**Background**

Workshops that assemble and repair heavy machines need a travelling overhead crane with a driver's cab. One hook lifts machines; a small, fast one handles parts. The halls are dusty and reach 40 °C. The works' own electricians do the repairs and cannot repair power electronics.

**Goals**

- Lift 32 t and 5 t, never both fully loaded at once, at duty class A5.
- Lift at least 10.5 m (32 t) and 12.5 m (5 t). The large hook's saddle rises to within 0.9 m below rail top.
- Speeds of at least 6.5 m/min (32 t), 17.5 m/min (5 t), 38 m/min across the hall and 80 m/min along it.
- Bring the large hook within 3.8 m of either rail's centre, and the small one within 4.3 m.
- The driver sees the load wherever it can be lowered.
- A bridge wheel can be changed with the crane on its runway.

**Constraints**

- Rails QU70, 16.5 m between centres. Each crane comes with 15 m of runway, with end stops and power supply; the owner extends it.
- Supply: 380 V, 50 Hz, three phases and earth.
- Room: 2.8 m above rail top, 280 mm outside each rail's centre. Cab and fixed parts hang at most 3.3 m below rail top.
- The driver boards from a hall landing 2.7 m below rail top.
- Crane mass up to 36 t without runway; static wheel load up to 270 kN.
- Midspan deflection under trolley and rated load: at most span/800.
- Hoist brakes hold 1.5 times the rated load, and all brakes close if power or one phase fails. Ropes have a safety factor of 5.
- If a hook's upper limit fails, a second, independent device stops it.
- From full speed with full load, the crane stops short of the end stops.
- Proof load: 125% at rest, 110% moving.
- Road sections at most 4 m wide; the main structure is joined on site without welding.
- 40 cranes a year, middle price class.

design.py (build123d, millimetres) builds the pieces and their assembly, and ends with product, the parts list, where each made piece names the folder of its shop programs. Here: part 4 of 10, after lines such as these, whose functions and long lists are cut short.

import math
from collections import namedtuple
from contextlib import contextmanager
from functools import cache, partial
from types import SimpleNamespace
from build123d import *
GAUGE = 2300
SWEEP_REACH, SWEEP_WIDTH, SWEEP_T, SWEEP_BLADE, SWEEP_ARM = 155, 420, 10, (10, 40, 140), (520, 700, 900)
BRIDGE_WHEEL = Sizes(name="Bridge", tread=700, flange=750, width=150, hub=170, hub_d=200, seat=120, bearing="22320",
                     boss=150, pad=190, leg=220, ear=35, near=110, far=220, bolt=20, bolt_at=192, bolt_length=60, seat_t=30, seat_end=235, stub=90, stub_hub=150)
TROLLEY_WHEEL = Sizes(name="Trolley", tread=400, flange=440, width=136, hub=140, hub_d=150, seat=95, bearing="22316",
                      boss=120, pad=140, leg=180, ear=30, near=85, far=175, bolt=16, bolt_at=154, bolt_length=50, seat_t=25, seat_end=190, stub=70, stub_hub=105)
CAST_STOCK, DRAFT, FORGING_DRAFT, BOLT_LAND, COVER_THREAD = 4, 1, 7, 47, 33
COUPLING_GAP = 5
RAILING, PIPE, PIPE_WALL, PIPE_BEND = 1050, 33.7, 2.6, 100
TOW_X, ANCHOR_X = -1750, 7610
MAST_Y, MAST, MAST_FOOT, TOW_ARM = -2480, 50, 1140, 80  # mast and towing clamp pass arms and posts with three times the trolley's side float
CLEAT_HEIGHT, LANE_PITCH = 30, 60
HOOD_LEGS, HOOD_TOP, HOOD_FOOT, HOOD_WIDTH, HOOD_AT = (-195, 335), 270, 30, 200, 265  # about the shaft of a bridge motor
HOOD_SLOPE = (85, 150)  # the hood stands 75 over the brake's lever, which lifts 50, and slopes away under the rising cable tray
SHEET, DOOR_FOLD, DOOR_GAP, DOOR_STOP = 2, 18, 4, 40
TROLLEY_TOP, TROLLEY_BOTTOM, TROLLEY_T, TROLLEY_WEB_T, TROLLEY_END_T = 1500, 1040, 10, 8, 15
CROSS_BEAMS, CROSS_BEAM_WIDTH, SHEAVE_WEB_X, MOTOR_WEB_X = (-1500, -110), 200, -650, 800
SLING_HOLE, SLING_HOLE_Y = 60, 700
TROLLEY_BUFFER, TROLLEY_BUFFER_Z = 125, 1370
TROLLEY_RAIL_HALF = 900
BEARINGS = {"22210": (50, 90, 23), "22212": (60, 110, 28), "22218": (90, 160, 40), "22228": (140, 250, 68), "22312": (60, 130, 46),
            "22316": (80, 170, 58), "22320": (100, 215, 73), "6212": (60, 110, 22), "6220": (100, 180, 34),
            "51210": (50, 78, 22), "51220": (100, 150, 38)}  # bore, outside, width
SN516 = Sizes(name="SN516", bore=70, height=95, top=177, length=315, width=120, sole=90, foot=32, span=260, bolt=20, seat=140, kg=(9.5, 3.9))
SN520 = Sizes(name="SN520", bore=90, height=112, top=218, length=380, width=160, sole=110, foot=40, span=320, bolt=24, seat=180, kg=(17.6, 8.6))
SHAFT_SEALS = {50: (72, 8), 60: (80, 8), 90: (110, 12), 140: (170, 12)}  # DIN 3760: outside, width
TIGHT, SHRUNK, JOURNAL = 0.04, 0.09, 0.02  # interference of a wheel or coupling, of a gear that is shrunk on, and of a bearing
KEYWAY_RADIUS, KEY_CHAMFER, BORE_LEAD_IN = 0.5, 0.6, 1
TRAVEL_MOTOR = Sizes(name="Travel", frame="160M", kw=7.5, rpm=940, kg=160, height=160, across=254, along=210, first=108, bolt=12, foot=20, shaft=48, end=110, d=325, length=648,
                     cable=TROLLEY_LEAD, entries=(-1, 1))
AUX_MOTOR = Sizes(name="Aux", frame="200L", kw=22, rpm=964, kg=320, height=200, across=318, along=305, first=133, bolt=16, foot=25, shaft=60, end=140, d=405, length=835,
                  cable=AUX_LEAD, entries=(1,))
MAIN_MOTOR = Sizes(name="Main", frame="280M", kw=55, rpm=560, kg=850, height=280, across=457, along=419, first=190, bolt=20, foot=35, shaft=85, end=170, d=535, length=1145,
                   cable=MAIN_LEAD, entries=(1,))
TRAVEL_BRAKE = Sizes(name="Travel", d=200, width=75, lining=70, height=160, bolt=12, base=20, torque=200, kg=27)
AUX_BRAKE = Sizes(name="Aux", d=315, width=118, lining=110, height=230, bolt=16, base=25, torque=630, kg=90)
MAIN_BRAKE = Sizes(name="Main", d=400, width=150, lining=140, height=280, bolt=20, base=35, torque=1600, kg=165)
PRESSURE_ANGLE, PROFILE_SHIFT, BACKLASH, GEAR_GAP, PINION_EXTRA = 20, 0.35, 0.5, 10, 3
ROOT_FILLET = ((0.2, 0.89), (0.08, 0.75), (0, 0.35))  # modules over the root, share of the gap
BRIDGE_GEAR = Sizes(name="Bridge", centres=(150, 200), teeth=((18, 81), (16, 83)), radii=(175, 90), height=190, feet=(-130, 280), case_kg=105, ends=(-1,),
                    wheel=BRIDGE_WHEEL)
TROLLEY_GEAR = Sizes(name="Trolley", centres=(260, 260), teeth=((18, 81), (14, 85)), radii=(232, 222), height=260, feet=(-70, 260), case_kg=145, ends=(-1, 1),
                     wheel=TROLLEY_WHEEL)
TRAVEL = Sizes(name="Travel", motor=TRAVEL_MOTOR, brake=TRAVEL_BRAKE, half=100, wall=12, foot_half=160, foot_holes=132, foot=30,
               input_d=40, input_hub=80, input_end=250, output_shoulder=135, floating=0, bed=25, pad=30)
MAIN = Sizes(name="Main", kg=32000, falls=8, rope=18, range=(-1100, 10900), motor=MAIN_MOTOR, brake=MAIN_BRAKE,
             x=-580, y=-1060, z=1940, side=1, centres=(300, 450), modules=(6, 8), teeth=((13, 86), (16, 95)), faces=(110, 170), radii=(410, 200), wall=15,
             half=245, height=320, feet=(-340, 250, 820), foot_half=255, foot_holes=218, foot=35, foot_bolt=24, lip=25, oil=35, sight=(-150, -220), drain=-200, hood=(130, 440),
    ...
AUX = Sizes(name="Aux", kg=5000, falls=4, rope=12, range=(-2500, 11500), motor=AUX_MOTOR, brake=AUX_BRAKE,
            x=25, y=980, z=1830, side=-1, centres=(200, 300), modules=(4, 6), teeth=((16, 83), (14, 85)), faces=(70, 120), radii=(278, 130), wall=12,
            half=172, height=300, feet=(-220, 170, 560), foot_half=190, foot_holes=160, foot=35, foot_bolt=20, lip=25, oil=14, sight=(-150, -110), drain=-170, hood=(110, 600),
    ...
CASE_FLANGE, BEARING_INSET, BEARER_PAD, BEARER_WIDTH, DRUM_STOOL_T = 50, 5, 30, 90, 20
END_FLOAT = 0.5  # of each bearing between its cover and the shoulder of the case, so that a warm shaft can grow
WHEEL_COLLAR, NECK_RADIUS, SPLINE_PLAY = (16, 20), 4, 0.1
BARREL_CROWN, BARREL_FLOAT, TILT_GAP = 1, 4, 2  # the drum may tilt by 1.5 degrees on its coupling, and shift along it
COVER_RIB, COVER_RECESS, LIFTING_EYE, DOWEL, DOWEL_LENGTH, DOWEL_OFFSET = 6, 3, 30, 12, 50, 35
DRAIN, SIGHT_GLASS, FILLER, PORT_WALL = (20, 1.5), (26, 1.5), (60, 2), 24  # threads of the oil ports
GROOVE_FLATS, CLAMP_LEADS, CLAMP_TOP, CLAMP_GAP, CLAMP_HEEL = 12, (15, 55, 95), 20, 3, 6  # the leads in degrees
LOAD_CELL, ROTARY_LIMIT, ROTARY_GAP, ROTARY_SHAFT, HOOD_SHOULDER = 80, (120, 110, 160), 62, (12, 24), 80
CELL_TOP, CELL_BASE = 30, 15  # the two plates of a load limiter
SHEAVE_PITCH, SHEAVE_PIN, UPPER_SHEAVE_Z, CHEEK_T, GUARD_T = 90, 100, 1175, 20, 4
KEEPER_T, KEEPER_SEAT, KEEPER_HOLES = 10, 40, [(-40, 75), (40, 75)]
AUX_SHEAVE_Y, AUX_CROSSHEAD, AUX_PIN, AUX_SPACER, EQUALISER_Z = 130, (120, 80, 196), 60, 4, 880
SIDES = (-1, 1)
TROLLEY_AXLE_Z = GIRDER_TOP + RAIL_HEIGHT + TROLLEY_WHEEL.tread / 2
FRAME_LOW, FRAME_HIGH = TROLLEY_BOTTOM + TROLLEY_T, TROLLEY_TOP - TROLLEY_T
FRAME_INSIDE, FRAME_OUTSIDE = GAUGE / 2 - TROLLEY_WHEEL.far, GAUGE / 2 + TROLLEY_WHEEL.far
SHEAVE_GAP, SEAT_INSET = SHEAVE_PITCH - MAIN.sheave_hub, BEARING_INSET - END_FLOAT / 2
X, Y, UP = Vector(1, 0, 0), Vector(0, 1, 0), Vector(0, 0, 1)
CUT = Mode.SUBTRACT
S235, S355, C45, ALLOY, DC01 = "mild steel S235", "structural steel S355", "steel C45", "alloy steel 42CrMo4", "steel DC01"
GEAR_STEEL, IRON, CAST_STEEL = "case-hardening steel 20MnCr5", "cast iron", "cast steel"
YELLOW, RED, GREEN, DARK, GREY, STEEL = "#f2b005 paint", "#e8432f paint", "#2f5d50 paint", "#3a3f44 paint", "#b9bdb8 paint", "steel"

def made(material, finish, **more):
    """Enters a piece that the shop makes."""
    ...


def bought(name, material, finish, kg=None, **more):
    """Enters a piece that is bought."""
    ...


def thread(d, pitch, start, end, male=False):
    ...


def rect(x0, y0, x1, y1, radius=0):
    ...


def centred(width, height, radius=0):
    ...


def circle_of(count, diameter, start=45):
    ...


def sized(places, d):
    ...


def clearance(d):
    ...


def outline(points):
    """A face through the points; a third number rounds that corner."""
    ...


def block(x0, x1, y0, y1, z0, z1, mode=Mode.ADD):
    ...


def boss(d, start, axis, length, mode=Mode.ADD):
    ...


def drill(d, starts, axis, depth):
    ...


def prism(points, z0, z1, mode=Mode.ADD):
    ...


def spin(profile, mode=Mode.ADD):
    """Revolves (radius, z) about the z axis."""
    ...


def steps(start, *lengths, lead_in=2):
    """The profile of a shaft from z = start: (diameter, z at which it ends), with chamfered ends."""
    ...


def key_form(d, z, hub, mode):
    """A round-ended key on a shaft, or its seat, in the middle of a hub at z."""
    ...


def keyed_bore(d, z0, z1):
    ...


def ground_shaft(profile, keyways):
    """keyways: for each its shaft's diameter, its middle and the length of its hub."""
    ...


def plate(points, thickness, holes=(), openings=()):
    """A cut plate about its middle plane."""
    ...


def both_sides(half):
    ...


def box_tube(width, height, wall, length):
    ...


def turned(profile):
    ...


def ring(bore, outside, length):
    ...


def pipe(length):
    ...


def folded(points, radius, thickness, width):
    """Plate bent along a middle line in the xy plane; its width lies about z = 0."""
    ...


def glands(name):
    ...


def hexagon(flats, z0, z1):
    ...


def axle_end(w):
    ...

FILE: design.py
@made(S235, YELLOW)
def make_trolley_end_plate():
    return plate(rect(-FRAME_OUTSIDE, FRAME_LOW - TROLLEY_BUFFER_Z, FRAME_OUTSIDE, FRAME_HIGH - TROLLEY_BUFFER_Z), TROLLEY_END_T,
                 [(s * y, 0, d) for s in SIDES for y, d in ((GAUGE / 2, 16), (SLING_HOLE_Y, SLING_HOLE))])


@made(S355, YELLOW)
def make_trolley_cross_web():
    return plate(centred(2 * FRAME_INSIDE, FRAME_HIGH - FRAME_LOW), TROLLEY_T)


@made(S355, YELLOW)
def make_trolley_cross_flange():
    return plate(centred(CROSS_BEAM_WIDTH + 50, 2 * FRAME_INSIDE - 20), TROLLEY_T)


def travel_feet(g):
    return [(x, s * TRAVEL.foot_holes) for x in g.feet for s in SIDES]


@made(S355, YELLOW)
def make_trolley_reducer_web():
    return plate(rect(-FRAME_INSIDE, FRAME_LOW - TROLLEY_AXLE_Z, FRAME_INSIDE, FRAME_HIGH - TROLLEY_AXLE_Z), CHEEK_T, [(y, z, 16) for z, y in travel_feet(TROLLEY_GEAR)])


@made(S355, YELLOW)
def make_sheave_cross_web():  # carries the sheave bearers, which thus end short of the falls from the drum
    return plate(centred(2 * FRAME_INSIDE, FRAME_HIGH - FRAME_LOW), CHEEK_T)


@made(S355, YELLOW)
def make_sheave_bearer():
    start, end = (x - MAIN.block[0] for x in (CROSS_BEAMS[0] + CROSS_BEAM_WIDTH / 2, SHEAVE_WEB_X - CHEEK_T / 2))
    low, high = FRAME_LOW - UPPER_SHEAVE_Z, FRAME_HIGH - UPPER_SHEAVE_Z
    return plate([(start, low), (start + 60, low), (0, -170, 300), (end - 60, low), (end, low), (end, high), (start, high)], CHEEK_T,
                 [(0, 0, SHEAVE_PIN), *sized(KEEPER_HOLES, 12)])


@made(S355, YELLOW)
def make_equaliser_cheek():
    return plate(both_sides([(70, -70, 60), (110, TROLLEY_BOTTOM - EQUALISER_Z)]), CHEEK_T,
                 [(0, 0, AUX_PIN), *[(x, y - (SHEAVE_PIN - AUX_PIN) / 2, 12) for x, y in KEEPER_HOLES]])


@bought("polyurethane crane buffer 125 x 125, stud M16", "rubber PU", "#d8343c plastic", 1.8, threads=[thread(16, 2, (0, 0, 0), (0, 0, -TROLLEY_END_T), True)])
def make_trolley_buffer():
    return turned([(0, -TROLLEY_END_T), (8, -TROLLEY_END_T), (8, 0), (TROLLEY_BUFFER / 2, 0), (TROLLEY_BUFFER / 2, TROLLEY_BUFFER, 20), (0, TROLLEY_BUFFER)])


@made(S235, YELLOW)
def make_trolley_handrail():
    return pipe(2 * TROLLEY_RAIL_HALF)


@made(S235, RED)
def make_trolley_sweep():
    return plate(both_sides([(50, 10), (90, 50), (90, 300)]), SWEEP_T)


# ---------------------------------------------------------------- motors, brakes and couplings: z is the shaft, toward the motor; y is up
def motor_feet(m):
    return [(s * m.across / 2, m.first + z) for s in SIDES for z in (0, m.along)]


def brake_feet(b):
    return [(round(x * b.d), s * round(0.38 * b.lining)) for x in (-0.77, 1.47) for s in SIDES]


def motor_name(m):
    return f"slip-ring crane motor {m.frame} on feet, 380 V {m.kw} kW, {m.rpm} rpm, with brake terminals fused 2 A"


def motor(m):
    r, cowl = 0.42 * m.d, m.d / 2 - 6
    stator, rings = m.first + m.along + 20, 0.84 * m.length
    with BuildPart() as part:
        spin([(0, 2), (m.shaft, 2), (m.shaft, 20), (r, 45, 15), (r, rings), (cowl, rings), (cowl, m.length, 0.1 * m.d), (0, m.length)])
        with BuildSketch(Plane.XY.offset(70)) as fins:
            with PolarLocations((r + cowl) / 2 - 3, 13, 0, 195):
                Rectangle(cowl - r + 6, 6)
        extrude(fins.sketch, stator - 70)
        for s in SIDES:
            block(s * 0.25 * m.across, s * (m.across / 2 + 1.6 * m.bolt), -m.height, m.foot - m.height, m.first - 30, m.first + m.along + 30)
            block(s * 0.25 * m.across, s * 0.33 * m.across, -m.height, 0, m.first - 30, m.first + m.along + 30)
        block(-0.25 * m.d, 0.25 * m.d, 0, 0.68 * m.d, m.first, m.first + 0.45 * m.d)  # terminal box
        for x in (-35, 0, 35):
            boss(24, (x, 0.68 * m.d, m.first + 25), Y, 12)  # caps of the thruster's fuses
        block(-0.2 * m.d, 0.2 * m.d, 0, 0.5 * m.d, stator + 30, rings - 30)  # brush cover
        block(-6, 6, 0, cowl + 0.16 * m.d, stator - 0.12 * m.d, stator + 0.04 * m.d)  # lifting lug
        drill(round(0.08 * m.d), [(-6, cowl + 0.08 * m.d, stator - 0.04 * m.d)], X, 12)
        with BuildSketch(Plane.XY.offset(m.length)) as grille, PolarLocations(0.24 * m.d, 18):
            Rectangle(0.22 * m.d, 8)  # the fan draws its air through these
        extrude(grille.sketch, -20, mode=CUT)
        drill(m.shaft + 0.2, [(0, 0, 0)], UP, 80)
        drill(m.d / 2 + 0.2, [(0, 0, 79.9)], UP, m.along + 0.2)
        drill(m.bolt + 3, [(x, -m.height, z) for x, z in motor_feet(m)], Y, m.foot)
        glands(f"{m.name} motor")
    return part.part


@bought(motor_name(TRAVEL_MOTOR), IRON, "#46585c paint", 0.75 * TRAVEL_MOTOR.kg)
def make_travel_motor():
    return motor(TRAVEL_MOTOR)


@bought(motor_name(AUX_MOTOR), IRON, "#46585c paint", 0.75 * AUX_MOTOR.kg)
def make_aux_motor():
    return motor(AUX_MOTOR)


@bought(motor_name(MAIN_MOTOR), IRON, "#46585c paint", 0.75 * MAIN_MOTOR.kg)
def make_main_motor():
    return motor(MAIN_MOTOR)


def motor_rotor(m):
    with BuildPart() as part:
        spin(steps(-m.end, (m.shaft, 80), (m.d / 2, 80 + m.along)))
        key_form(m.shaft, -m.end / 2, m.end, Mode.ADD)
    return part.part


@bought(motor_name(TRAVEL_MOTOR), C45, STEEL, 0.25 * TRAVEL_MOTOR.kg)
def make_travel_motor_rotor():
    return motor_rotor(TRAVEL_MOTOR)


@bought(motor_name(AUX_MOTOR), C45, STEEL, 0.25 * AUX_MOTOR.kg)
def make_aux_motor_rotor():
    return motor_rotor(AUX_MOTOR)


@bought(motor_name(MAIN_MOTOR), C45, STEEL, 0.25 * MAIN_MOTOR.kg)
def make_main_motor_rotor():
    return motor_rotor(MAIN_MOTOR)


def brake(b):
    """Drawn closed, with its arms, shoes, tie rod, crank lever, spring tube and thruster as one."""
    d, half, floor = b.d, b.lining / 2, b.base - b.height
    with BuildPart() as part:
        block(-0.6 * d, 0.6 * d, -0.29 * d, 0.29 * d, -half, half)
        drill(d + 0.2, [(0, 0, -half)], UP, b.lining)
        block(-0.85 * d, 1.55 * d, -b.height, floor, -half - 10, half + 10)
        for s in SIDES:
            prism([(s * 0.3 * d, floor), (s * 0.45 * d, floor), (s * 0.66 * d, -0.3 * d), (s * 0.66 * d, 0.85 * d, 0.04 * d),
                   (s * 0.55 * d, 0.85 * d, 0.04 * d), (s * 0.55 * d, -0.27 * d)], -0.7 * half, 0.7 * half)
            boss(0.08 * d, (s * 0.6 * d, 0, -half - 6), UP, b.lining + 12)
        boss(0.06 * d, (-0.68 * d, 0.75 * d, 0), X, 1.3 * d)
        prism([(0.6 * d, 0.68 * d), (1.18 * d, 0.88 * d), (1.18 * d, 0.97 * d), (0.6 * d, 0.97 * d)], -0.4 * half, 0.4 * half)
        boss(0.05 * d, (0.77 * d, floor, 0), Y, 0.85 * d - floor)
        boss(0.15 * d, (0.77 * d, -0.4 * d, 0), Y, 0.9 * d)
        boss(0.1 * d, (1.11 * d, floor, 0), Y, 0.92 * d - floor)
        boss(0.38 * d, (1.11 * d, -0.52 * d, 0), Y, 1.2 * d)
        boss(0.46 * d, (1.11 * d, -0.05 * d, 0), Y, 0.08 * d)
        block(1.2 * d, 1.3 * d + 45, 0.1 * d, 0.1 * d + 50, -25, 25)  # terminal box
        glands(f"{b.name} brake")
        drill(clearance(b.bolt), [(x, -b.height, z) for x, z in brake_feet(b)], Y, b.base)
    return part.part


@bought(f"spring-set drum brake {TRAVEL_BRAKE.d} with 380 V thruster, {TRAVEL_BRAKE.torque} N m", S235, DARK, TRAVEL_BRAKE.kg)
def make_travel_brake():
    return brake(TRAVEL_BRAKE)


@bought(f"spring-set drum brake {AUX_BRAKE.d} with 380 V thruster, {AUX_BRAKE.torque} N m", S235, DARK, AUX_BRAKE.kg)
def make_aux_brake():
    return brake(AUX_BRAKE)


@bought(f"spring-set drum brake {MAIN_BRAKE.d} with 380 V thruster, {MAIN_BRAKE.torque} N m", S235, DARK, MAIN_BRAKE.kg)
def make_main_brake():
    return brake(MAIN_BRAKE)


def coupling(first, first_hub, second, second_hub, wheel=None):
    """A gear coupling, bored tight on both shafts; the first one ends at z = 0."""
    r, end = 0.5 * max(first, second) + 28, COUPLING_GAP + second_hub
    with BuildPart() as part:
        spin(steps(-first_hub, (2 * r - 20, -0.6 * first_hub), (2 * r, -14), (2 * r + 50, 19), (2 * r, 0.6 * end), (2 * r - 20, end)))
        with BuildSketch(Plane.XY.offset(COUPLING_GAP / 2)) as heads, PolarLocations(r + 13, 6):
            RegularPolygon(8, 6, major_radius=False)  # the bolts and nuts that join its two sleeves
        extrude(heads.sketch, 23, both=True)
        if wheel:
            start, rim = -first_hub, wheel.d / 2
            spin([(0, start + 6), (rim - 12, start + 6), (rim - 12, start), (rim, start), (rim, start + wheel.width), (rim - 12, start + wheel.width),
                  (rim - 12, start + 24), (0, start + 24)])
        keyed_bore(first - TIGHT, -first_hub, 0)
        keyed_bore(second - TIGHT, COUPLING_GAP, end)
    return part.part


def brake_coupling(h):
    driver = (h.input_d, h.input_hub) if h.floating else (h.motor.shaft, h.motor.end)
    return coupling(h.input_d, h.input_hub, *driver, h.brake)


@bought(f"gear coupling with brake drum {TRAVEL.brake.d} x {TRAVEL.brake.width}", C45, STEEL)
def make_travel_brake_coupling():
    return brake_coupling(TRAVEL)


@bought(f"gear coupling with brake drum {AUX.brake.d} x {AUX.brake.width}", C45, STEEL)
def make_aux_brake_coupling():
    return brake_coupling(AUX)


@bought(f"gear coupling with brake drum {MAIN.brake.d} x {MAIN.brake.width}", C45, STEEL)
def make_main_brake_coupling():
    return brake_coupling(MAIN)


def motor_coupling(h):
    return coupling(h.input_d, h.input_hub, h.motor.shaft, h.motor.end)


@bought(f"gear coupling, bores {AUX.input_d} and {AUX.motor.shaft}", C45, DARK)
def make_aux_motor_coupling():
    return motor_coupling(AUX)


@bought(f"gear coupling, bores {MAIN.input_d} and {MAIN.motor.shaft}", C45, DARK)
def make_main_motor_coupling():
    return motor_coupling(MAIN)


def wheel_coupling(w):
    return coupling(w.stub, w.stub_hub, w.stub, w.stub_hub)


@bought(f"gear coupling, bores {BRIDGE_WHEEL.stub} and {BRIDGE_WHEEL.stub}", C45, DARK)
def make_bridge_wheel_coupling():
    return wheel_coupling(BRIDGE_WHEEL)


@bought(f"gear coupling, bores {TROLLEY_WHEEL.stub} and {TROLLEY_WHEEL.stub}", C45, DARK)
def make_trolley_wheel_coupling():
    return wheel_coupling(TROLLEY_WHEEL)


def keyed_shaft(d, length, hub):
    """The profile and the keyways of a shaft between two couplings."""
    return steps(0, (d, hub), (d + 5, length - hub), (d, length)), [(d, z, hub) for z in (hub / 2, length - hub / 2)]


def floating_shaft(h):
    return ground_shaft(*keyed_shaft(h.input_d, h.floating, h.input_hub))


@made(C45, DARK)
def make_aux_floating_shaft():
    return floating_shaft(AUX)


@made(C45, DARK)
def make_main_floating_shaft():
    return floating_shaft(MAIN)


def output_end(g):
    return TRAVEL.output_shoulder + g.wheel.stub_hub


def line_shaft_length():
    return GAUGE / 2 - axle_end(TROLLEY_WHEEL) - output_end(TROLLEY_GEAR) - 2 * COUPLING_GAP


@made(C45, DARK)
def make_trolley_line_shaft():
    return ground_shaft(*keyed_shaft(TROLLEY_WHEEL.stub, line_shaft_length(), TROLLEY_WHEEL.stub_hub))


def stool(feet, bolt, height, thickness):
    """A bent plate that carries a unit on y = 0, tapped for its feet if they are bolted."""
    xs, zs = zip(*feet)
    left, right, top = min(xs) - 2.5 * thickness - 25, max(xs) + 2.5 * thickness + 25, -thickness / 2
    width = max(max(zs) - min(zs) + 70, 140)
    with BuildPart() as part:
        add(Pos(0, 0, (min(zs) + max(zs)) / 2) * folded([(left, -height), (left, top), (right, top), (right, -height)], 2.5 * thickness, thickness, width))
        if bolt:
            drill(bolt, [(x, 0, z) for x, z in feet], -Y, thickness)
    return part.part


def motor_stool(h):
    return stool(motor_feet(h.motor), h.motor.bolt, h.z - h.motor.height - TROLLEY_TOP, h.stool)


@made(S235, YELLOW)
def make_aux_motor_stool():
    return motor_stool(AUX)


@made(S235, YELLOW)
def make_main_motor_stool():
    return motor_stool(MAIN)


def brake_stool(h):
    return stool(brake_feet(h.brake), h.brake.bolt, h.z - h.brake.height - TROLLEY_TOP, h.stool)


@made(S235, YELLOW)
def make_aux_brake_stool():
    return brake_stool(AUX)


@made(S235, YELLOW)
def make_main_brake_stool():
    return brake_stool(MAIN)


def drum_stool(h):
    p = h.plummer
    return stool([(s * p.span / 2, 0) for s in SIDES], None, h.z - p.height - LOAD_CELL - TROLLEY_TOP, DRUM_STOOL_T)


@made(S235, YELLOW)
def make_aux_drum_stool():
    return drum_stool(AUX)


@made(S235, YELLOW)
def make_main_drum_stool():
    return drum_stool(MAIN)


def brake_middle(h):
    return h.input_end - h.input_hub + h.brake.width / 2


def motor_shoulder(h):
    return h.input_end + h.floating + COUPLING_GAP * (2 if h.floating else 1) + h.motor.end


@made(S235, YELLOW)
def make_travel_drive_pad():  # under brake and motor; y runs along the shaft
    m, b = TRAVEL_MOTOR, TRAVEL_BRAKE
    front, back = ([(x, start + z, unit.bolt) for x, z in feet(unit)] for start, feet, unit in ((brake_middle(TRAVEL), brake_feet, b), (motor_shoulder(TRAVEL), motor_feet, m)))
    (left, start, _), (right, step, _), (side, end, _), edge = front[0], front[-1], back[-1], 30
    return plate([(left - edge, start - 18), (right + edge, start - 18), (right + edge, step + edge), (side + edge, step + edge, 20), (side + edge, end + edge),
                  (left - edge, end + edge)], TRAVEL.pad, front + back, [rect(edge - side, step + edge, side - edge, end - edge, 20)])


@made(S235, YELLOW)
def make_bridge_drive_bed():
    return plate([(-190, -180), (715, -180), (715, 370), (530, 370), (530, 740), (170, 740), (170, 370), (125, 370), (125, 180), (-190, 180)], TRAVEL.bed,
                 sized(travel_feet(BRIDGE_GEAR), 16) + [(sum(BRIDGE_GEAR.centres) + x, HOOD_AT, 8) for x in hood_holes()])


def hood_holes(legs=HOOD_LEGS):
    return [x + s * (HOOD_FOOT - 12) for s, x in zip(SIDES, legs)]


def hood(legs, top, height, length, shoulder=1.5 * SHEET, slope=None):
    """Over a shaft that lies at that height; shoulder: the radius of its upper corners; slope: what is taken off the right one."""
    (left, right), low = legs, SHEET / 2 - height
    roof = [(left, top), (right - slope[0], top), (right, top - slope[1])] if slope else [(left, top), (right, top)]
    radii = (1.5 * SHEET, *[shoulder] * len(roof), 1.5 * SHEET)
    with BuildPart() as part:
        add(folded([(left - HOOD_FOOT, low), (left, low), *roof, (right, low), (right + HOOD_FOOT, low)], radii, SHEET, length))
        drill(clearance(8), [(x, -height, 0) for x in hood_holes(legs)], Y, SHEET)
    return part.part


@made(DC01, YELLOW)
def make_coupling_guard():  # over brake and coupling of a bridge drive
    return hood(HOOD_LEGS, HOOD_TOP, BRIDGE_GEAR.height, HOOD_WIDTH, slope=HOOD_SLOPE)


def shaft_guard(h):  # over floating shaft and coupling of a hoist
    half, length = h.hood
    return hood((-half, half), half, h.z - TROLLEY_TOP, length, HOOD_SHOULDER)


@made(DC01, YELLOW)
def make_aux_shaft_guard():
    return shaft_guard(AUX)


@made(DC01, YELLOW)
def make_main_shaft_guard():
    return shaft_guard(MAIN)


# ---------------------------------------------------------------- reducers: the output shaft is the z axis, the input lies on +x
def shaft_x(g):
    """Where the input, middle and output shafts lie."""
    return sum(g.centres), g.centres[1], 0


def stage_ratio(g, stage):
    return g.teeth[stage][1] / g.teeth[stage][0]


def pitch_radius(g, stage, pinion):
    return g.centres[stage] * g.teeth[stage][not pinion] / sum(g.teeth[stage])


def gear_room(g, wall=0):
    (big, small), length = (r + wall for r in g.radii), sum(g.centres)
    across = (big - small) / length
    up = math.sqrt(1 - across ** 2)
    with BuildSketch() as sketch:
        with BuildLine():
            a = ThreePointArc((big * across, big * up), (-big, 0), (big * across, -big * up))
            b = ThreePointArc((length + small * across, -small * up), (length + small, 0), (length + small * across, small * up))
            Line(a @ 1, b @ 0)
            Line(b @ 1, a @ 0)
        make_face()
    return sketch.sketch


def reducer_name(g):
    return f"helical travel reducer, centres {sum(g.centres)}, ratio {stage_ratio(g, 0) * stage_ratio(g, 1):.2f}"


def reducer(g):
    t, (start, end) = TRAVEL, (g.feet[0] - 40, g.feet[1] + 40)
    with BuildPart() as part:
        extrude(gear_room(g, t.wall), t.half, both=True)
        block(start, end, -g.height, 0, -t.half, t.half)
        block(start, end, -g.height, t.foot - g.height, -t.foot_half, t.foot_half)
        block(-g.radii[0], sum(g.centres) + g.radii[1], -18, 18, -t.half - 20, t.half + 20)
        for x, d in zip(shaft_x(g), (110, 120, 170)):
            boss(d, (x, 0, -t.half - 28), UP, 2 * t.half + 56)
        extrude(gear_room(g), t.half - t.wall, both=True, mode=CUT)
        drill(t.input_d + 0.2, [(shaft_x(g)[0], 0, -t.input_end)], UP, 2 * t.input_end)
        drill(50.2, [(shaft_x(g)[1], 0, -t.half - 10)], UP, 2 * t.half + 20)
        drill(g.wheel.stub + 0.2, [(0, 0, -output_end(g))], UP, 2 * output_end(g))
        drill(clearance(16), [(x, -g.height, z) for x, z in travel_feet(g)], Y, t.foot)
    return part.part


@bought(reducer_name(BRIDGE_GEAR), IRON, GREEN, BRIDGE_GEAR.case_kg)
def make_bridge_reducer():
    return reducer(BRIDGE_GEAR)


@bought(reducer_name(TROLLEY_GEAR), IRON, GREEN, TROLLEY_GEAR.case_kg)
def make_trolley_reducer():
    return reducer(TROLLEY_GEAR)


def reducer_shaft(g, d, start, end, *gears):
    """A shaft of a bought reducer, with its gears as their pitch cylinders: (stage, pinion or not)."""
    inside = TRAVEL.half - TRAVEL.wall - 0.1
    spin(steps(start, (d, -inside), (d + 6, inside), (d, end)))
    for stage, pinion in gears:
        boss(2 * pitch_radius(g, stage, pinion) - 0.4, (0, 0, (20, -70)[stage]), UP, 50)


def reducer_input(g):
    with BuildPart() as part:
        reducer_shaft(g, TRAVEL.input_d, -TRAVEL.half - 28, TRAVEL.input_end, (0, True))
        key_form(TRAVEL.input_d, TRAVEL.input_end - TRAVEL.input_hub / 2, TRAVEL.input_hub, Mode.ADD)
    return part.part


@bought(reducer_name(BRIDGE_GEAR), C45, STEEL)
def make_bridge_reducer_input():
    return reducer_input(BRIDGE_GEAR)


@bought(reducer_name(TROLLEY_GEAR), C45, STEEL)
def make_trolley_reducer_input():
    return reducer_input(TROLLEY_GEAR)


def reducer_middle(g):
    with BuildPart() as part:
        reducer_shaft(g, 50, -TRAVEL.half, TRAVEL.half, (0, False), (1, True))
    return part.part


@bought(reducer_name(BRIDGE_GEAR), C45, STEEL)
def make_bridge_reducer_middle():
    return reducer_middle(BRIDGE_GEAR)


@bought(reducer_name(TROLLEY_GEAR), C45, STEEL)
def make_trolley_reducer_middle():
    return reducer_middle(TROLLEY_GEAR)


def reducer_output(g):
    end, w = output_end(g), g.wheel
    with BuildPart() as part:
        reducer_shaft(g, w.stub, -end, end if 1 in g.ends else TRAVEL.half + 28, (1, False))
        for s in g.ends:
            key_form(w.stub, s * (end - w.stub_hub / 2), w.stub_hub, Mode.ADD)
    return part.part


@bought(reducer_name(BRIDGE_GEAR), C45, STEEL)
def make_bridge_reducer_output():
    return reducer_output(BRIDGE_GEAR)


@bought(reducer_name(TROLLEY_GEAR), C45, STEEL)
def make_trolley_reducer_output():
    return reducer_output(TROLLEY_GEAR)


def room_half(h):
    return (sum(h.faces) + 3 * GEAR_GAP) / 2


def stage_z(h, stage):
    """The middle plane of a stage: the slow one lies on the side of the drum."""
    return (room_half(h) - GEAR_GAP - h.faces[stage] / 2) * (1 if stage else -1)


def flange_bolts(h):
    edge = [BEARINGS[number][1] / 2 for number, _, _ in h.shafts]
    x = shaft_x(h)
    between = [(x[k] - edge[k] + x[k + 1] + edge[k + 1]) / 2 for k in (0, 1)]
    return [(round(u), s * (room_half(h) + h.wall + CASE_FLANGE / 2)) for u in (x[0] + h.radii[1], *between, -h.radii[0]) for s in SIDES]


def dowel_holes(h):
    """Beside two bolts that lie across the case from each other; reamed through lid and base as a bolted pair, which is then marked and stays together."""
    first, *_, last = flange_bolts(h)
    return [(x + s * DOWEL_OFFSET, z) for s, (x, z) in zip(SIDES, (first, last))]


def hoist_feet(h):
    return [(x, s * h.foot_holes) for x in h.feet for s in SIDES]


def oil_ports(h):
    """Filler, sight glass and drain: thread, mouth, way out, length of the boss."""
    big, small = h.radii
    roof = round(big + (small - big) * h.centres[1] / sum(h.centres) + h.wall + 40, -1)
    return ((FILLER, Vector(h.centres[1], roof, 0), Y, 80), (SIGHT_GLASS, Vector(*h.sight, -room_half(h) - PORT_WALL), -UP, PORT_WALL + 1),
            (DRAIN, Vector(h.drain, DRAIN[0] / 2 - big, 0), -X, -h.drain))


@cache
def gear_case_body(h):
    """Both halves, with stock on the feet and the bosses."""
    inside = room_half(h)
    outside, start, end, sole, face = inside + h.wall, h.feet[0] - 60, h.feet[-1] + 60, -h.height - CAST_STOCK, h.half + CAST_STOCK
    ears = [Vector(x, 0, -h.wall) + Vector(s, 1).normalized() * (r + h.wall + 0.8 * LIFTING_EYE) for x, s, r in zip((0, sum(h.centres)), SIDES, h.radii)]
    with BuildPart() as part:
        extrude(gear_room(h, h.wall), outside, both=True)
        fillet(part.edges().filter_by(Axis.Z, reverse=True), h.wall + 5)
        rim = h.wall + CASE_FLANGE / 2
        extrude(Plane.XZ * outline(rect(-h.radii[0] - rim, -outside - CASE_FLANGE, sum(h.centres) + h.radii[1] + rim, outside + CASE_FLANGE, 25)), h.lip, both=True)
        for x, (number, _, _) in zip(shaft_x(h), h.shafts):
            boss(BEARINGS[number][1] + 50, (x, 0, -face), UP, 2 * face)
        for s in SIDES:
            block(start, end, sole, 0, s * inside, s * outside)
            block(start, end, sole, h.foot - h.height, s * inside, s * h.foot_half)
            for x in shaft_x(h):
                block(x - h.wall / 2, x + h.wall / 2, sole, 0 if x else h.radii[0] - 20, s * inside, s * (h.half - 12))
        for (d, _), mouth, out, depth in oil_ports(h):
            boss(d + 28, mouth, -out, depth)
            drill(d + 8, [mouth - out * PORT_WALL], -out, depth - PORT_WALL)
        for ear in ears:
            boss(2.6 * LIFTING_EYE, ear, UP, 2 * h.wall)
        drill(LIFTING_EYE, ears, UP, 2 * h.wall)
        with BuildPart(mode=CUT) as room:
            extrude(gear_room(h), inside, both=True)
            fillet(room.edges().filter_by(Axis.Z, reverse=True), 5)
        for x, (number, _, _) in zip(shaft_x(h), h.shafts):
            drill(BEARINGS[number][1] - 12 - 2 * CAST_STOCK, [(x, 0, -face)], UP, 2 * face)
    return part.part


def gear_case_casting(h, keep):
    """One half of a case that is split through its shafts, with stock on the joint."""
    with BuildPart() as part:
        add(gear_case_body(h))
        split(bisect_by=Plane((0, -CAST_STOCK if keep == Keep.TOP else CAST_STOCK, 0), z_dir=Y), keep=keep)
    return part.part


def sole_inside(h):
    """Where the milled soles begin: clear of a sump that hangs between them."""
    return room_half(h) + (h.wall + 1 if h.radii[0] > h.height else -1)


def gear_case(h, keep):
    """The joint is closed metal to metal with sealant, so that the bores stay round. The wheels dip in the oil and throw it into the bearings."""
    inside, (filler, *low_ports) = room_half(h), oil_ports(h)
    with BuildPart() as part:
        add(gear_case_casting(h, keep))
        split(bisect_by=Plane((0, 0, 0), z_dir=Y), keep=keep)
        for x, (number, _, _) in zip(shaft_x(h), h.shafts):
            r, shoulder, groove = BEARINGS[number][1] / 2, inside + SEAT_INSET, h.half - COVER_RIB
            bore = [(r - 6, shoulder), (r, shoulder), (r, groove - COVER_RIB), (r + 5.5, groove - COVER_RIB), (r + 5.5, groove), (r, groove),
                    (r, h.half), (r + 30, h.half), (r + 30, h.half + CAST_STOCK), (0, h.half + CAST_STOCK)]
            add(Pos(x, 0, 0) * turned([(u, -z) for u, z in reversed(bore)] + bore), mode=CUT)
        for (d, _), mouth, out, _ in [filler] if keep == Keep.TOP else low_ports:
            drill(d, [mouth], -out, PORT_WALL)
        drill(DOWEL, [(x, -h.lip, z) for x, z in dowel_holes(h)], Y, 2 * h.lip)
        if keep == Keep.TOP:
            drill(clearance(16), [(x, 0, z) for x, z in flange_bolts(h)], Y, h.lip)
        else:
            for s in SIDES:
                block(h.feet[0] - 70, h.feet[-1] + 70, -h.height - CAST_STOCK, -h.height, s * sole_inside(h), s * h.foot_half, CUT)
            drill(16, [(x, 0, z) for x, z in flange_bolts(h)], -Y, h.lip)
            drill(clearance(h.foot_bolt), [(x, -h.height, z) for x, z in hoist_feet(h)], Y, h.foot)
    return part.part


def port_thread(size, length):
    return [thread(*size, (0, 0, 0), (0, 0, -length), True)]


@bought("screw plug DIN908 M20x1.5, magnetic, with its sealing ring, hexagon socket 10", S235, "zinc steel", 0.042, threads=port_thread(DRAIN, 14))
def make_drain_plug():
    with BuildPart() as part:
        spin(steps(-14, (DRAIN[0], 0), (25, 4), lead_in=1))
        prism(circle_of(6, 10 / math.cos(math.pi / 6), 0), -3.5, 4, CUT)
    return part.part


@bought("oil sight glass M26x1.5, with its sealing ring", "aluminium 6061-T6", "aluminium", 0.03, threads=port_thread(SIGHT_GLASS, 11))
def make_sight_glass():
    with BuildPart() as part:
        hexagon(32, 0, 8)
        boss(SIGHT_GLASS[0], (0, 0, 0), -UP, 11)
        drill(18, [(0, 0, 6), (0, 0, -11)], UP, 14)  # on either side of the window
    return part.part


@bought("filler and inspection cap M60x2 with breather filter and sealing ring", S235, "zinc steel", 0.45, threads=port_thread(FILLER, 18))
def make_filler_breather():
    with BuildPart() as part:
        spin(steps(-18, (FILLER[0], 0), (72, 5), (24, 22), (50, 38), lead_in=1))
        hexagon(36, 5, 17)
        drill(14, [(0, 0, -18)], UP, 50)
        drill(5, [(x, y, 22) for x, y in circle_of(6, 36)], UP, 6)
        drill(44, [(0, 0, 26)], UP, 8)
    return part.part


def gear_case_base(h):
    return gear_case(h, Keep.BOTTOM)


@made(IRON, GREEN)
def make_aux_gear_case_base():
    return gear_case_base(AUX)


@made(IRON, GREEN)
def make_main_gear_case_base():
    return gear_case_base(MAIN)


def gear_case_lid(h):
    return gear_case(h, Keep.TOP)


@made(IRON, GREEN)
def make_aux_gear_case_lid():
    return gear_case_lid(AUX)


@made(IRON, GREEN)
def make_main_gear_case_lid():
    return gear_case_lid(MAIN)


def case_cover(h, shaft, through=False):
    """A cover that the halves of the case hold by its rib; where a shaft comes through, it has a seat for the seal."""
    bore, outside, width = BEARINGS[h.shafts[shaft][0]]
    r, length = outside / 2 - 0.05, h.half - room_half(h) - BEARING_INSET - width - END_FLOAT / 2
    with BuildPart() as part:
        spin(steps(0, (2 * r, length - 2 * COVER_RIB + 0.1), (2 * r + 10, length - COVER_RIB), (2 * r, length), lead_in=0.5))
        drill(outside - 14, [(0, 0, 0)], UP, COVER_RECESS)
        if through:
            drill(SHAFT_SEALS[bore][0], [(0, 0, COVER_RECESS)], UP, SHAFT_SEALS[bore][1])
            drill(bore + 2, [(0, 0, 0)], UP, length)
    return part.part


@made(S235, GREEN)
def make_aux_input_cover():
    return case_cover(AUX, 0)


@made(S235, GREEN)
def make_main_input_cover():
    return case_cover(MAIN, 0)


@made(S235, GREEN)
def make_aux_input_seal_cover():
    return case_cover(AUX, 0, through=True)


@made(S235, GREEN)
def make_main_input_seal_cover():
    return case_cover(MAIN, 0, through=True)

@made(S235, GREEN)
def make_aux_middle_cover():
    return case_cover(AUX, 1)


@made(S235, GREEN)
def make_main_middle_cover():
    return case_cover(MAIN, 1)


@made(S235, GREEN)
def make_aux_output_cover():
    return case_cover(AUX, 2)


@made(S235, GREEN)
def make_main_output_cover():
    return case_cover(MAIN, 2)


@made(S235, GREEN)
def make_aux_output_seal_cover():
    return case_cover(AUX, 2, through=True)


@made(S235, GREEN)
def make_main_output_seal_cover():
    return case_cover(MAIN, 2, through=True)


def tip_radius(h, stage, pinion):
    return round(pitch_radius(h, stage, pinion) + h.modules[stage] * (1 + (PROFILE_SHIFT if pinion else -PROFILE_SHIFT)), 2)


def root_radius(h, stage, pinion):
    return pitch_radius(h, stage, pinion) + h.modules[stage] * (SIDES[pinion] * PROFILE_SHIFT - 1.25)


def helix(h, stage, pinion):
    """Positive for a right hand; it makes up the distance between the shafts."""
    return SIDES[stage] * SIDES[pinion] * math.acos(h.modules[stage] * sum(h.teeth[stage]) / 2 / h.centres[stage])


def tooth_outline(count, module, pitch, tip, root, pressure, backlash, shift=0, first=0):
    """Involute flanks with rounded roots; first: the angle at which a gap lies."""
    base = pitch * math.cos(pressure)

    def half_gap(r):
        roll = math.acos(min(base / r, 1))
        return math.pi / (2 * count) - (shift * math.tan(pressure) - backlash / 2) / pitch - math.tan(pressure) + pressure + math.tan(roll) - roll

    def polar(r, a):
        return Vector(r * math.cos(a), r * math.sin(a))

    foot, edges = max(base, root + 0.35 * module), []
    flank = [(r, half_gap(r)) for r in (foot + (tip - foot) * share for share in (0, 0.1, 0.3, 0.6, 1))]
    floor = flank[:1] + [(root + rise * module, share * half_gap(foot)) for rise, share in ROOT_FILLET]
    for middle in (first + 2 * math.pi * k / count for k in range(count)):
        edges += [Edge.make_spline([polar(r, middle + s * a) for r, a in flank]) for s in SIDES]
        edges.append(Edge.make_spline([polar(r, middle + s * a) for s in SIDES for r, a in floor[::-s]]))
        edges.append(Edge.make_line(polar(tip, middle + half_gap(tip)), polar(tip, middle + 2 * math.pi / count - half_gap(tip))))
    return Face(Wire.combine(edges)[0])


def helical_teeth(h, stage, pinion):
    count, module, lead = h.teeth[stage][not pinion], h.modules[stage], helix(h, stage, pinion)
    width, shift = h.faces[stage] + 2 * PINION_EXTRA * pinion, SIDES[pinion] * PROFILE_SHIFT * module
    pitch, pressure = pitch_radius(h, stage, pinion), math.atan(math.tan(math.radians(PRESSURE_ANGLE)) / math.cos(lead))
    twist = width * math.tan(lead) / pitch
    first = (math.pi if pinion else math.pi / count) + math.pi / count - twist / 2
    face = tooth_outline(count, module, pitch, tip_radius(h, stage, pinion), root_radius(h, stage, pinion), pressure, BACKLASH / 2, shift, first)
    return Solid.extrude_linear_with_rotation(Pos(0, 0, stage_z(h, stage) - width / 2) * face, (0, 0, 0), (0, 0, width), math.degrees(twist))


def spline_radius(h, modules):
    """So many modules over the pitch circle."""
    module, count, _, _ = h.spline
    return module * (count / 2 + modules)


def spline_outline(h, play=0):
    """The teeth of the output shaft, drawn on to the root circle of the drum's coupling."""
    module, count, _, _ = h.spline
    return tooth_outline(count, module, *(spline_radius(h, k) for k in (0, 1.25, -1.25)), math.radians(PRESSURE_ANGLE), play)


def wheel_blank(h, stage, toothed=False):
    bore, face, z = h.shafts[stage + 1][2], h.faces[stage], stage_z(h, stage)
    rim = round(pitch_radius(h, stage, False) - 5 * h.modules[stage])
    disc = helical_teeth(h, stage, False) if toothed else turned(rect(0, z - face / 2, tip_radius(h, stage, False), z + face / 2))
    hollows = [turned([(0.8 * bore, z + s * face), (0.8 * bore, z + s * 0.15 * face, 10), (rim, z + s * 0.15 * face, 10), (rim, z + s * face)]) for s in SIDES]
    with BuildPart() as part:
        add(disc)
        add(hollows, mode=CUT)
        keyed_bore(bore, z - face / 2, z + face / 2)
    return part.part


def gear_wheel(h, stage):
    return wheel_blank(h, stage, toothed=True)


@made(ALLOY, STEEL)
def make_aux_fast_wheel():
    return gear_wheel(AUX, 0)


@made(ALLOY, STEEL)
def make_main_fast_wheel():
    return gear_wheel(MAIN, 0)


@made(ALLOY, STEEL)
def make_aux_slow_wheel():
    return gear_wheel(AUX, 1)


@made(ALLOY, STEEL)
def make_main_slow_wheel():
    return gear_wheel(MAIN, 1)


def journals(h, shaft):
    """Diameter of a shaft's journals, and how far their shoulders and ends lie from the middle."""
    bore, _, width = BEARINGS[h.shafts[shaft][0]]
    return bore + JOURNAL, room_half(h) + BEARING_INSET, room_half(h) + BEARING_INSET + width + 2


def drum_face(h):
    return abs(h.y) - h.drum_half


def pinion_ends(h, stage):
    return [stage_z(h, stage) + s * (h.faces[stage] / 2 + PINION_EXTRA) for s in SIDES]


def pinion_blank(h, stage):
    """The profile and the keyways of the input shaft, or of the middle one."""
    (bore, shoulder, end), (_, body, wheel_seat), (start, stop) = journals(h, stage), h.shafts[stage], pinion_ends(h, stage)
    shoulder -= 0 if stage else h.input_ring
    toothed = [(body, start), (2 * tip_radius(h, stage, True), stop), (body, shoulder)]
    if stage:
        return (steps(-end, (bore, -shoulder), (wheel_seat + SHRUNK, stage_z(h, 0) + h.faces[0] / 2), *toothed, (bore, end)),
                [(wheel_seat, stage_z(h, 0), h.faces[0])])
    return (steps(-end, (bore, -shoulder), *toothed, (bore, h.input_end - h.input_hub), (h.input_d, h.input_end)),
            [(h.input_d, h.input_end - h.input_hub / 2, h.input_hub)])


def pinion_shaft(h, stage):
    blank, (start, stop) = ground_shaft(*pinion_blank(h, stage)), pinion_ends(h, stage)
    with BuildPart() as part:
        add(blank)
        drill(h.centres[stage], [(0, 0, start)], UP, stop - start)
        add(helical_teeth(h, stage, True))
    return part.part


@made(GEAR_STEEL, STEEL)
def make_aux_input_pinion():
    return pinion_shaft(AUX, 0)


@made(GEAR_STEEL, STEEL)
def make_main_input_pinion():
    return pinion_shaft(MAIN, 0)


@made(GEAR_STEEL, STEEL)
def make_aux_middle_pinion():
    return pinion_shaft(AUX, 1)


@made(GEAR_STEEL, STEEL)
def make_main_middle_pinion():
    return pinion_shaft(MAIN, 1)


def spline_stations(h):
    """Along the output shaft: where the centring seat, the neck and the teeth begin, and where it ends."""
    (_, _, seat, neck), hub = h.spline, drum_face(h) - h.drum_flange
    return hub, hub + seat, hub + seat + neck, hub + h.output_hub


def spline_neck(h):
    """The groove in which the hob runs out: its diameter and its two ends."""
    return math.ceil(2 * spline_radius(h, -1.25)) - 1, *spline_stations(h)[1:3]


def output_blank(h):
    """The profile and the keyways of the output shaft."""
    (bore, shoulder, end), (_, body, wheel_seat), (hub, neck, _, tip) = journals(h, 2), h.shafts[2], spline_stations(h)
    (rise, width), wheel_face = WHEEL_COLLAR, stage_z(h, 1) - h.faces[1] / 2
    return (steps(-end, (bore, -shoulder), (body, wheel_face - width), (wheel_seat + rise, wheel_face), (wheel_seat + SHRUNK, shoulder), (bore, hub),
                  (h.output_d + TIGHT, neck), (2 * spline_radius(h, 1), tip)),
            [(wheel_seat, stage_z(h, 1), h.faces[1])])


def output_shaft(h):
    """The hub of the drum's coupling sits on the teeth on its end."""
    blank, teeth, (d, start, stop) = ground_shaft(*output_blank(h)), spline_outline(h, SPLINE_PLAY), spline_neck(h)
    with BuildPart() as part:
        add(blank)
        spin([(d / 2, start, NECK_RADIUS), (d, start), (d, stop), (d / 2, stop, NECK_RADIUS)], CUT)
        with BuildSketch(Plane.XY.offset(stop - NECK_RADIUS)) as gaps:
            Circle(d)
            add(teeth, mode=CUT)
        extrude(gaps.sketch, h.output_hub, dir=UP, mode=CUT)
    return part.part


@made(ALLOY, STEEL)
def make_aux_output_shaft():
    return output_shaft(AUX)


@made(ALLOY, STEEL)
def make_main_output_shaft():
    return output_shaft(MAIN)


def reducer_pad(h):
    return plate(rect(h.feet[0] - 70, -BEARER_WIDTH / 2, h.feet[-1] + 70, BEARER_WIDTH / 2), BEARER_PAD, [(x, 0, h.foot_bolt) for x in h.feet])


@made(S235, YELLOW)
def make_aux_reducer_pad():
    return reducer_pad(AUX)


@made(S235, YELLOW)
def make_main_reducer_pad():
    return reducer_pad(MAIN)


@made(S235, YELLOW)
def make_main_reducer_riser():
    with BuildPart() as part:
        add(box_tube(BEARER_WIDTH, BEARER_WIDTH, 8, MAIN.feet[-1] - MAIN.feet[0] + 140))
        drill(clearance(MAIN.foot_bolt), [(BEARER_WIDTH / 2, 0, x - MAIN.feet[0] + 70) for x in MAIN.feet], -X, 8)  # for the tips of the bolts
    return part.part


# ---------------------------------------------------------------- drums
def drum_bore(h):
    return h.drum - 2 * h.shell


def drum_bolts(h):
    count, _, diameter = h.drum_bolts
    return circle_of(count, diameter, 0)


def drum_land(h):
    return h.drum / 2 + round(0.3 * h.rope)


def groove_end(h):
    return h.first_groove + h.grooves * h.pitch


def clamp_frames(h):
    """Three on each end of the rope, behind four dead turns: y points outward, z to the near end of the drum."""
    return [Rot(0, 0, -lead) * Plane(((h.drum + h.rope) / 2, 0, s * (groove_end(h) - h.pitch * lead / 360)), -s * Y, s * UP).location
            for s in SIDES for lead in CLAMP_LEADS]


def clamp_hole(h):
    return Vector(0, CLAMP_TOP, h.clamp_groove / 2 + 0.7 * h.clamp_bolt)


def drum_shell(h, stock=0):
    """A right-hand and a left-hand groove, one for each end of the rope; each starts and ends in a round pocket."""
    radius = 0.53 * h.rope
    path = Wire([Edge.make_helix(h.pitch, h.pitch, h.drum / 2 + radius, (0, 0, h.first_groove + k * h.pitch)) for k in range(h.grooves)])
    with BuildPart() as groove:
        with BuildSketch(Plane.XZ), Locations((h.drum / 2 + radius, h.first_groove)):
            RegularPolygon(radius, GROOVE_FLATS, major_radius=False, rotation=180 / GROOVE_FLATS)  # the round of the groove is drawn in flats
        sweep(path=path, is_frenet=True)
    with BuildPart() as part:
        Cylinder(drum_land(h), 2 * (h.drum_half + stock), rotation=(0, 0, 90))
        Cylinder(drum_bore(h) / 2 - stock, 2 * (h.drum_half + stock), mode=CUT)
        add([groove.part, groove.part.mirror(Plane.XY)], mode=CUT)
        drill(h.rope + 6, [(h.drum / 2 - 1, 0, s * z) for s in SIDES for z in (h.first_groove, groove_end(h))], X, h.rope)
    return part.part


def drum(h):
    with BuildPart() as part:
        add(drum_shell(h))
        with Locations(*[frame * spot(clamp_hole(h), -Y) for frame in clamp_frames(h)]):
            drill(h.clamp_bolt, [(0, 0, 0)], UP, 100)
    return part.part


@made(CAST_STEEL, DARK)
def make_aux_drum():
    return drum(AUX)


@made(CAST_STEEL, DARK)
def make_main_drum():
    return drum(MAIN)


def rope_clamp(h):
    """Presses the rope, which lies along x, into its groove, and stands on the drum with its heel, which is hollowed to fit it."""
    half, edge = 2.2 * h.clamp_bolt, h.clamp_groove / 2 + 1.5 * h.clamp_bolt
    with BuildPart() as part:
        block(-half, half, CLAMP_GAP, CLAMP_TOP, -h.pitch / 2, edge)
        block(-half, half, -h.rope, CLAMP_TOP, edge, edge + CLAMP_HEEL)
        drill(2 * drum_land(h), [(0, -(h.drum + h.rope) / 2, edge)], UP, CLAMP_HEEL)
        drill(h.clamp_groove, [(-half, (h.rope - h.clamp_groove) / 2, 0)], X, 2 * half)
        drill(h.clamp_bolt + 1, [clamp_hole(h)], -Y, CLAMP_TOP)
    return part.part


@made(S235, DARK)
def make_aux_rope_clamp():
    return rope_clamp(AUX)


@made(S235, DARK)
def make_main_rope_clamp():
    return rope_clamp(MAIN)


def drum_drive_disc(h):
    with BuildPart() as part:
        add(ring(h.spigot, drum_bore(h) - 0.4, h.disc))
        drill(h.drum_bolts[1], drum_bolts(h), UP, h.disc)
    return part.part


@made(S355, DARK)
def make_aux_drum_drive_disc():
    return drum_drive_disc(AUX)


@made(S355, DARK)
def make_main_drum_drive_disc():
    return drum_drive_disc(MAIN)


def drum_end_disc(h):
    with BuildPart() as part:
        add(ring(h.stub + 0.2, drum_bore(h) - 0.4, h.shell))
        drill(h.drum / 8, circle_of(4, 0.6 * h.drum), UP, h.shell)
    return part.part


@made(S355, DARK)
def make_aux_drum_end_disc():
    return drum_end_disc(AUX)


@made(S355, DARK)
def make_main_drum_end_disc():
    return drum_end_disc(MAIN)


def stub_inside(h):
    return 0.4 * h.drum


def stub_end(h):
    return abs(h.plummer_y) - h.drum_half + h.plummer.width / 2 + 10


def drum_axle(h):  # its tip drives the rotary limit
    p, (tip, length) = h.plummer, ROTARY_SHAFT
    *body, _ = steps(-stub_inside(h) - 10, (h.stub, stub_end(h) - p.width - 15), (p.bore, stub_end(h)))
    return turned([*body, (tip / 2, stub_end(h)), *steps(stub_end(h), (tip, stub_end(h) + length), lead_in=1)[-3:]])


@made(S355, STEEL)
def make_aux_drum_axle():
    return drum_axle(AUX)


@made(S355, STEEL)
def make_main_drum_axle():
    return drum_axle(MAIN)


def drum_coupling_name(h):
    return (f"barrel drum coupling, self-aligning to 1.5 degrees, sealed and greased, spigot {h.spigot}; "
            f"hub with {h.spline[1]} inner teeth of module {h.spline[0]} and centring bore {h.output_d}")


def coupling_hub(h):  # its crowned rollers are drawn as one with it
    """Fast on the output shaft. One row of rollers, in the plane of the drive disc, carries the drum and turns it, but passes no bending."""
    (_, neck, teeth, end), splines = (z - drum_face(h) for z in spline_stations(h)), spline_outline(h)
    (count, d, length, circle), seat, crest = h.barrels, h.output_d / 2, spline_radius(h, -0.85)
    low, high, nose = (h.disc - length) / 2, (h.disc + length) / 2, 1.5 * h.output_d
    with BuildPart() as barrel:
        with BuildSketch(Plane.XZ):
            with BuildLine():
                crown = ThreePointArc((d / 2 - BARREL_CROWN, low), (d / 2, h.disc / 2), (d / 2 - BARREL_CROWN, high))
                Polyline(crown @ 1, (0, high), (0, low), crown @ 0)
            make_face()
        revolve(axis=Axis.Z)
    with BuildPart() as part:
        spin(steps(-h.drum_flange, (nose, low - 2), (circle - 2 * TILT_GAP, high + 2), (nose, end)))
        with PolarLocations(circle / 2, count):
            add(barrel.part, rotation=(0, 0, 180))
        spin([(0, -h.drum_flange), (seat + BORE_LEAD_IN, -h.drum_flange), (seat, BORE_LEAD_IN - h.drum_flange), (seat, neck + 2), (seat + 1, neck + 2),
              (seat + 1, teeth), (crest, teeth), (crest, end), (0, end)], CUT)
        extrude(Pos(0, 0, teeth) * splines, end - teeth, dir=UP, mode=CUT)
    return part.part


def drum_coupling(h):
    """The sleeve, with its two covers: it is bolted to the drum, and rocks and slides on the rollers in its straight grooves."""
    count, d, length, circle = h.barrels
    room = length + 2 * (BARREL_FLOAT + 2)
    low = (h.disc - room) / 2
    with BuildPart() as part:
        spin(steps(-h.drum_flange, (h.drum_bolts[2] + 50, 0), (h.spigot - 0.1, h.disc + h.drum_flange)))
        drill(1.5 * h.output_d + 2 * TILT_GAP, [(0, 0, -h.drum_flange)], UP, h.output_hub)
        drill(circle + 2 * TILT_GAP, [(0, 0, low)], UP, room)
        drill(d + 0.1, [(x, y, low) for x, y in circle_of(count, circle, 0)], UP, room)
        drill(clearance(h.drum_bolts[1]), drum_bolts(h), -UP, h.drum_flange)
    return part.part


@bought(drum_coupling_name(AUX), C45, DARK)
def make_aux_coupling_hub():
    return coupling_hub(AUX)


@bought(drum_coupling_name(MAIN), C45, DARK)
def make_main_coupling_hub():
    return coupling_hub(MAIN)


@bought(drum_coupling_name(AUX), C45, DARK)
def make_aux_drum_coupling():
    return drum_coupling(AUX)


@bought(drum_coupling_name(MAIN), C45, DARK)
def make_main_drum_coupling():
    return drum_coupling(MAIN)


def plummer_name(p):
    return f"plummer block {p.name} complete with cap, located spherical roller bearing and adapter sleeve for a shaft of {p.bore}"


def plummer_block(h):
    """The foot stands on z = 0 and the shaft lies along y."""
    p = h.plummer
    hub = p.top - p.height
    with BuildPart() as part:
        prism(centred(p.length, p.sole), 0, p.foot)
        prism(centred(1.5 * p.height, 0.6 * p.width), 0, 0.6 * p.height)
        prism(centred(2.3 * hub, 0.4 * p.width), p.height - 0.45 * hub, p.height + 0.45 * hub)
        for d, share, mode in ((2 * hub, 0.62, Mode.ADD), (1.6 * hub, 1, Mode.ADD), (p.seat, 0.5, CUT), (p.bore + 8.1, 1, CUT)):
            boss(d, (0, -share * p.width / 2, p.height), Y, share * p.width, mode)
        with BuildSketch(Plane.XY.offset(p.height + 0.45 * hub)), GridLocations(2.04 * hub, 0, 2, 1):
            RegularPolygon(0.12 * hub, 6)  # heads of the cap bolts
        extrude(amount=0.1 * hub)
        hexagon(11, p.top - 1, p.top + 3)  # grease nipple
        boss(6.5, (0, 0, p.top), UP, 10.5)
        with BuildSketch(), GridLocations(p.span, 0, 2, 1):
            SlotOverall(p.bolt + 8, p.bolt + 2)
        extrude(amount=p.foot, mode=CUT)
    return part.part


@bought(plummer_name(AUX.plummer), IRON, DARK, AUX.plummer.kg[0])
def make_aux_plummer_block():
    return plummer_block(AUX)


@bought(plummer_name(MAIN.plummer), IRON, DARK, MAIN.plummer.kg[0])
def make_main_plummer_block():
    return plummer_block(MAIN)


def plummer_sleeve(h):
    p = h.plummer
    with BuildPart() as part:
        Cylinder(p.seat / 2 - 0.05, 0.3 * p.width)  # the bearing
        Cylinder(p.bore / 2 + 4, 0.96 * p.width)  # adapter sleeve, nut and seal rings
        Cylinder(p.bore / 2, p.width, mode=CUT)
    return part.part


@bought(plummer_name(AUX.plummer), "bearing steel 100Cr6", STEEL, AUX.plummer.kg[1])
def make_aux_plummer_sleeve():
    return plummer_sleeve(AUX)


@bought(plummer_name(MAIN.plummer), "bearing steel 100Cr6", STEEL, MAIN.plummer.kg[1])
def make_main_plummer_sleeve():
    return plummer_sleeve(MAIN)


def load_limiter(h):
    """The plummer block is bolted to its top plate alone, so that the whole pull of the ropes passes through the cell under it; z is the drum's axis."""
    p = h.plummer
    with BuildPart() as part:
        for half, low, high in ((p.length / 2, -CELL_TOP, 0), (p.span / 4, -LOAD_CELL, 0), (p.span / 2, -LOAD_CELL, CELL_BASE - LOAD_CELL)):
            block(-half, half, low, high, -p.sole / 2, p.sole / 2)
        drill(p.bolt, [(s * p.span / 2, 0, 0) for s in SIDES], -Y, CELL_TOP)
        glands(f"{h.name} load limiter")
    return part.part


def cell_threads(p, pitch):
    return [thread(p.bolt, pitch, (s * p.span / 2, 0, 0), (s * p.span / 2, -CELL_TOP, 0)) for s in SIDES]


@bought("crane load limiter 24 V, 20 kN, for under a plummer block SN516, with switching output, on a weld-on base", S355, "zinc steel", 13, threads=cell_threads(SN516, 2.5))
def make_aux_load_limiter():
    return load_limiter(AUX)


@bought("crane load limiter 24 V, 60 kN, for under a plummer block SN520, with switching output, on a weld-on base", S355, "zinc steel", 19, threads=cell_threads(SN520, 3))
def make_main_load_limiter():
    return load_limiter(MAIN)


ROTARY = "geared rotary limit switch 24 V, two cams for top and bottom, on a weld-on stand"


def rotary_limit(h):
    (width, height, length), deck = ROTARY_LIMIT, TROLLEY_TOP - h.z
    with BuildPart() as part:
        prism(centred(width, height, 12), 0, length)
        boss(PIPE, (0, deck, length / 2), Y, -deck)
        block(-25, 25, deck, deck + 6, length / 2 - 40, length / 2 + 40)
        drill(ROTARY_SHAFT[0] + 0.2, [(0, 0, 0)], UP, 20)
        drill(60.2, [(0, 0, 19.9)], UP, 60.2)
        glands(f"{h.name} rotary limit")
    return part.part


def conduit_way(h):
    """In plan, from the limit switch round the machinery and out beside the tow arm."""
    y = h.drum_half + stub_end(h) + ROTARY_GAP + ROTARY_LIMIT[2] - 20 if h is MAIN else -FRAME_OUTSIDE - 9
    lane = TOW_X - h.side * 2 * LANE_PITCH
    return [(h.x - 160, y), (lane, y), (lane, MAST_Y + 130)]
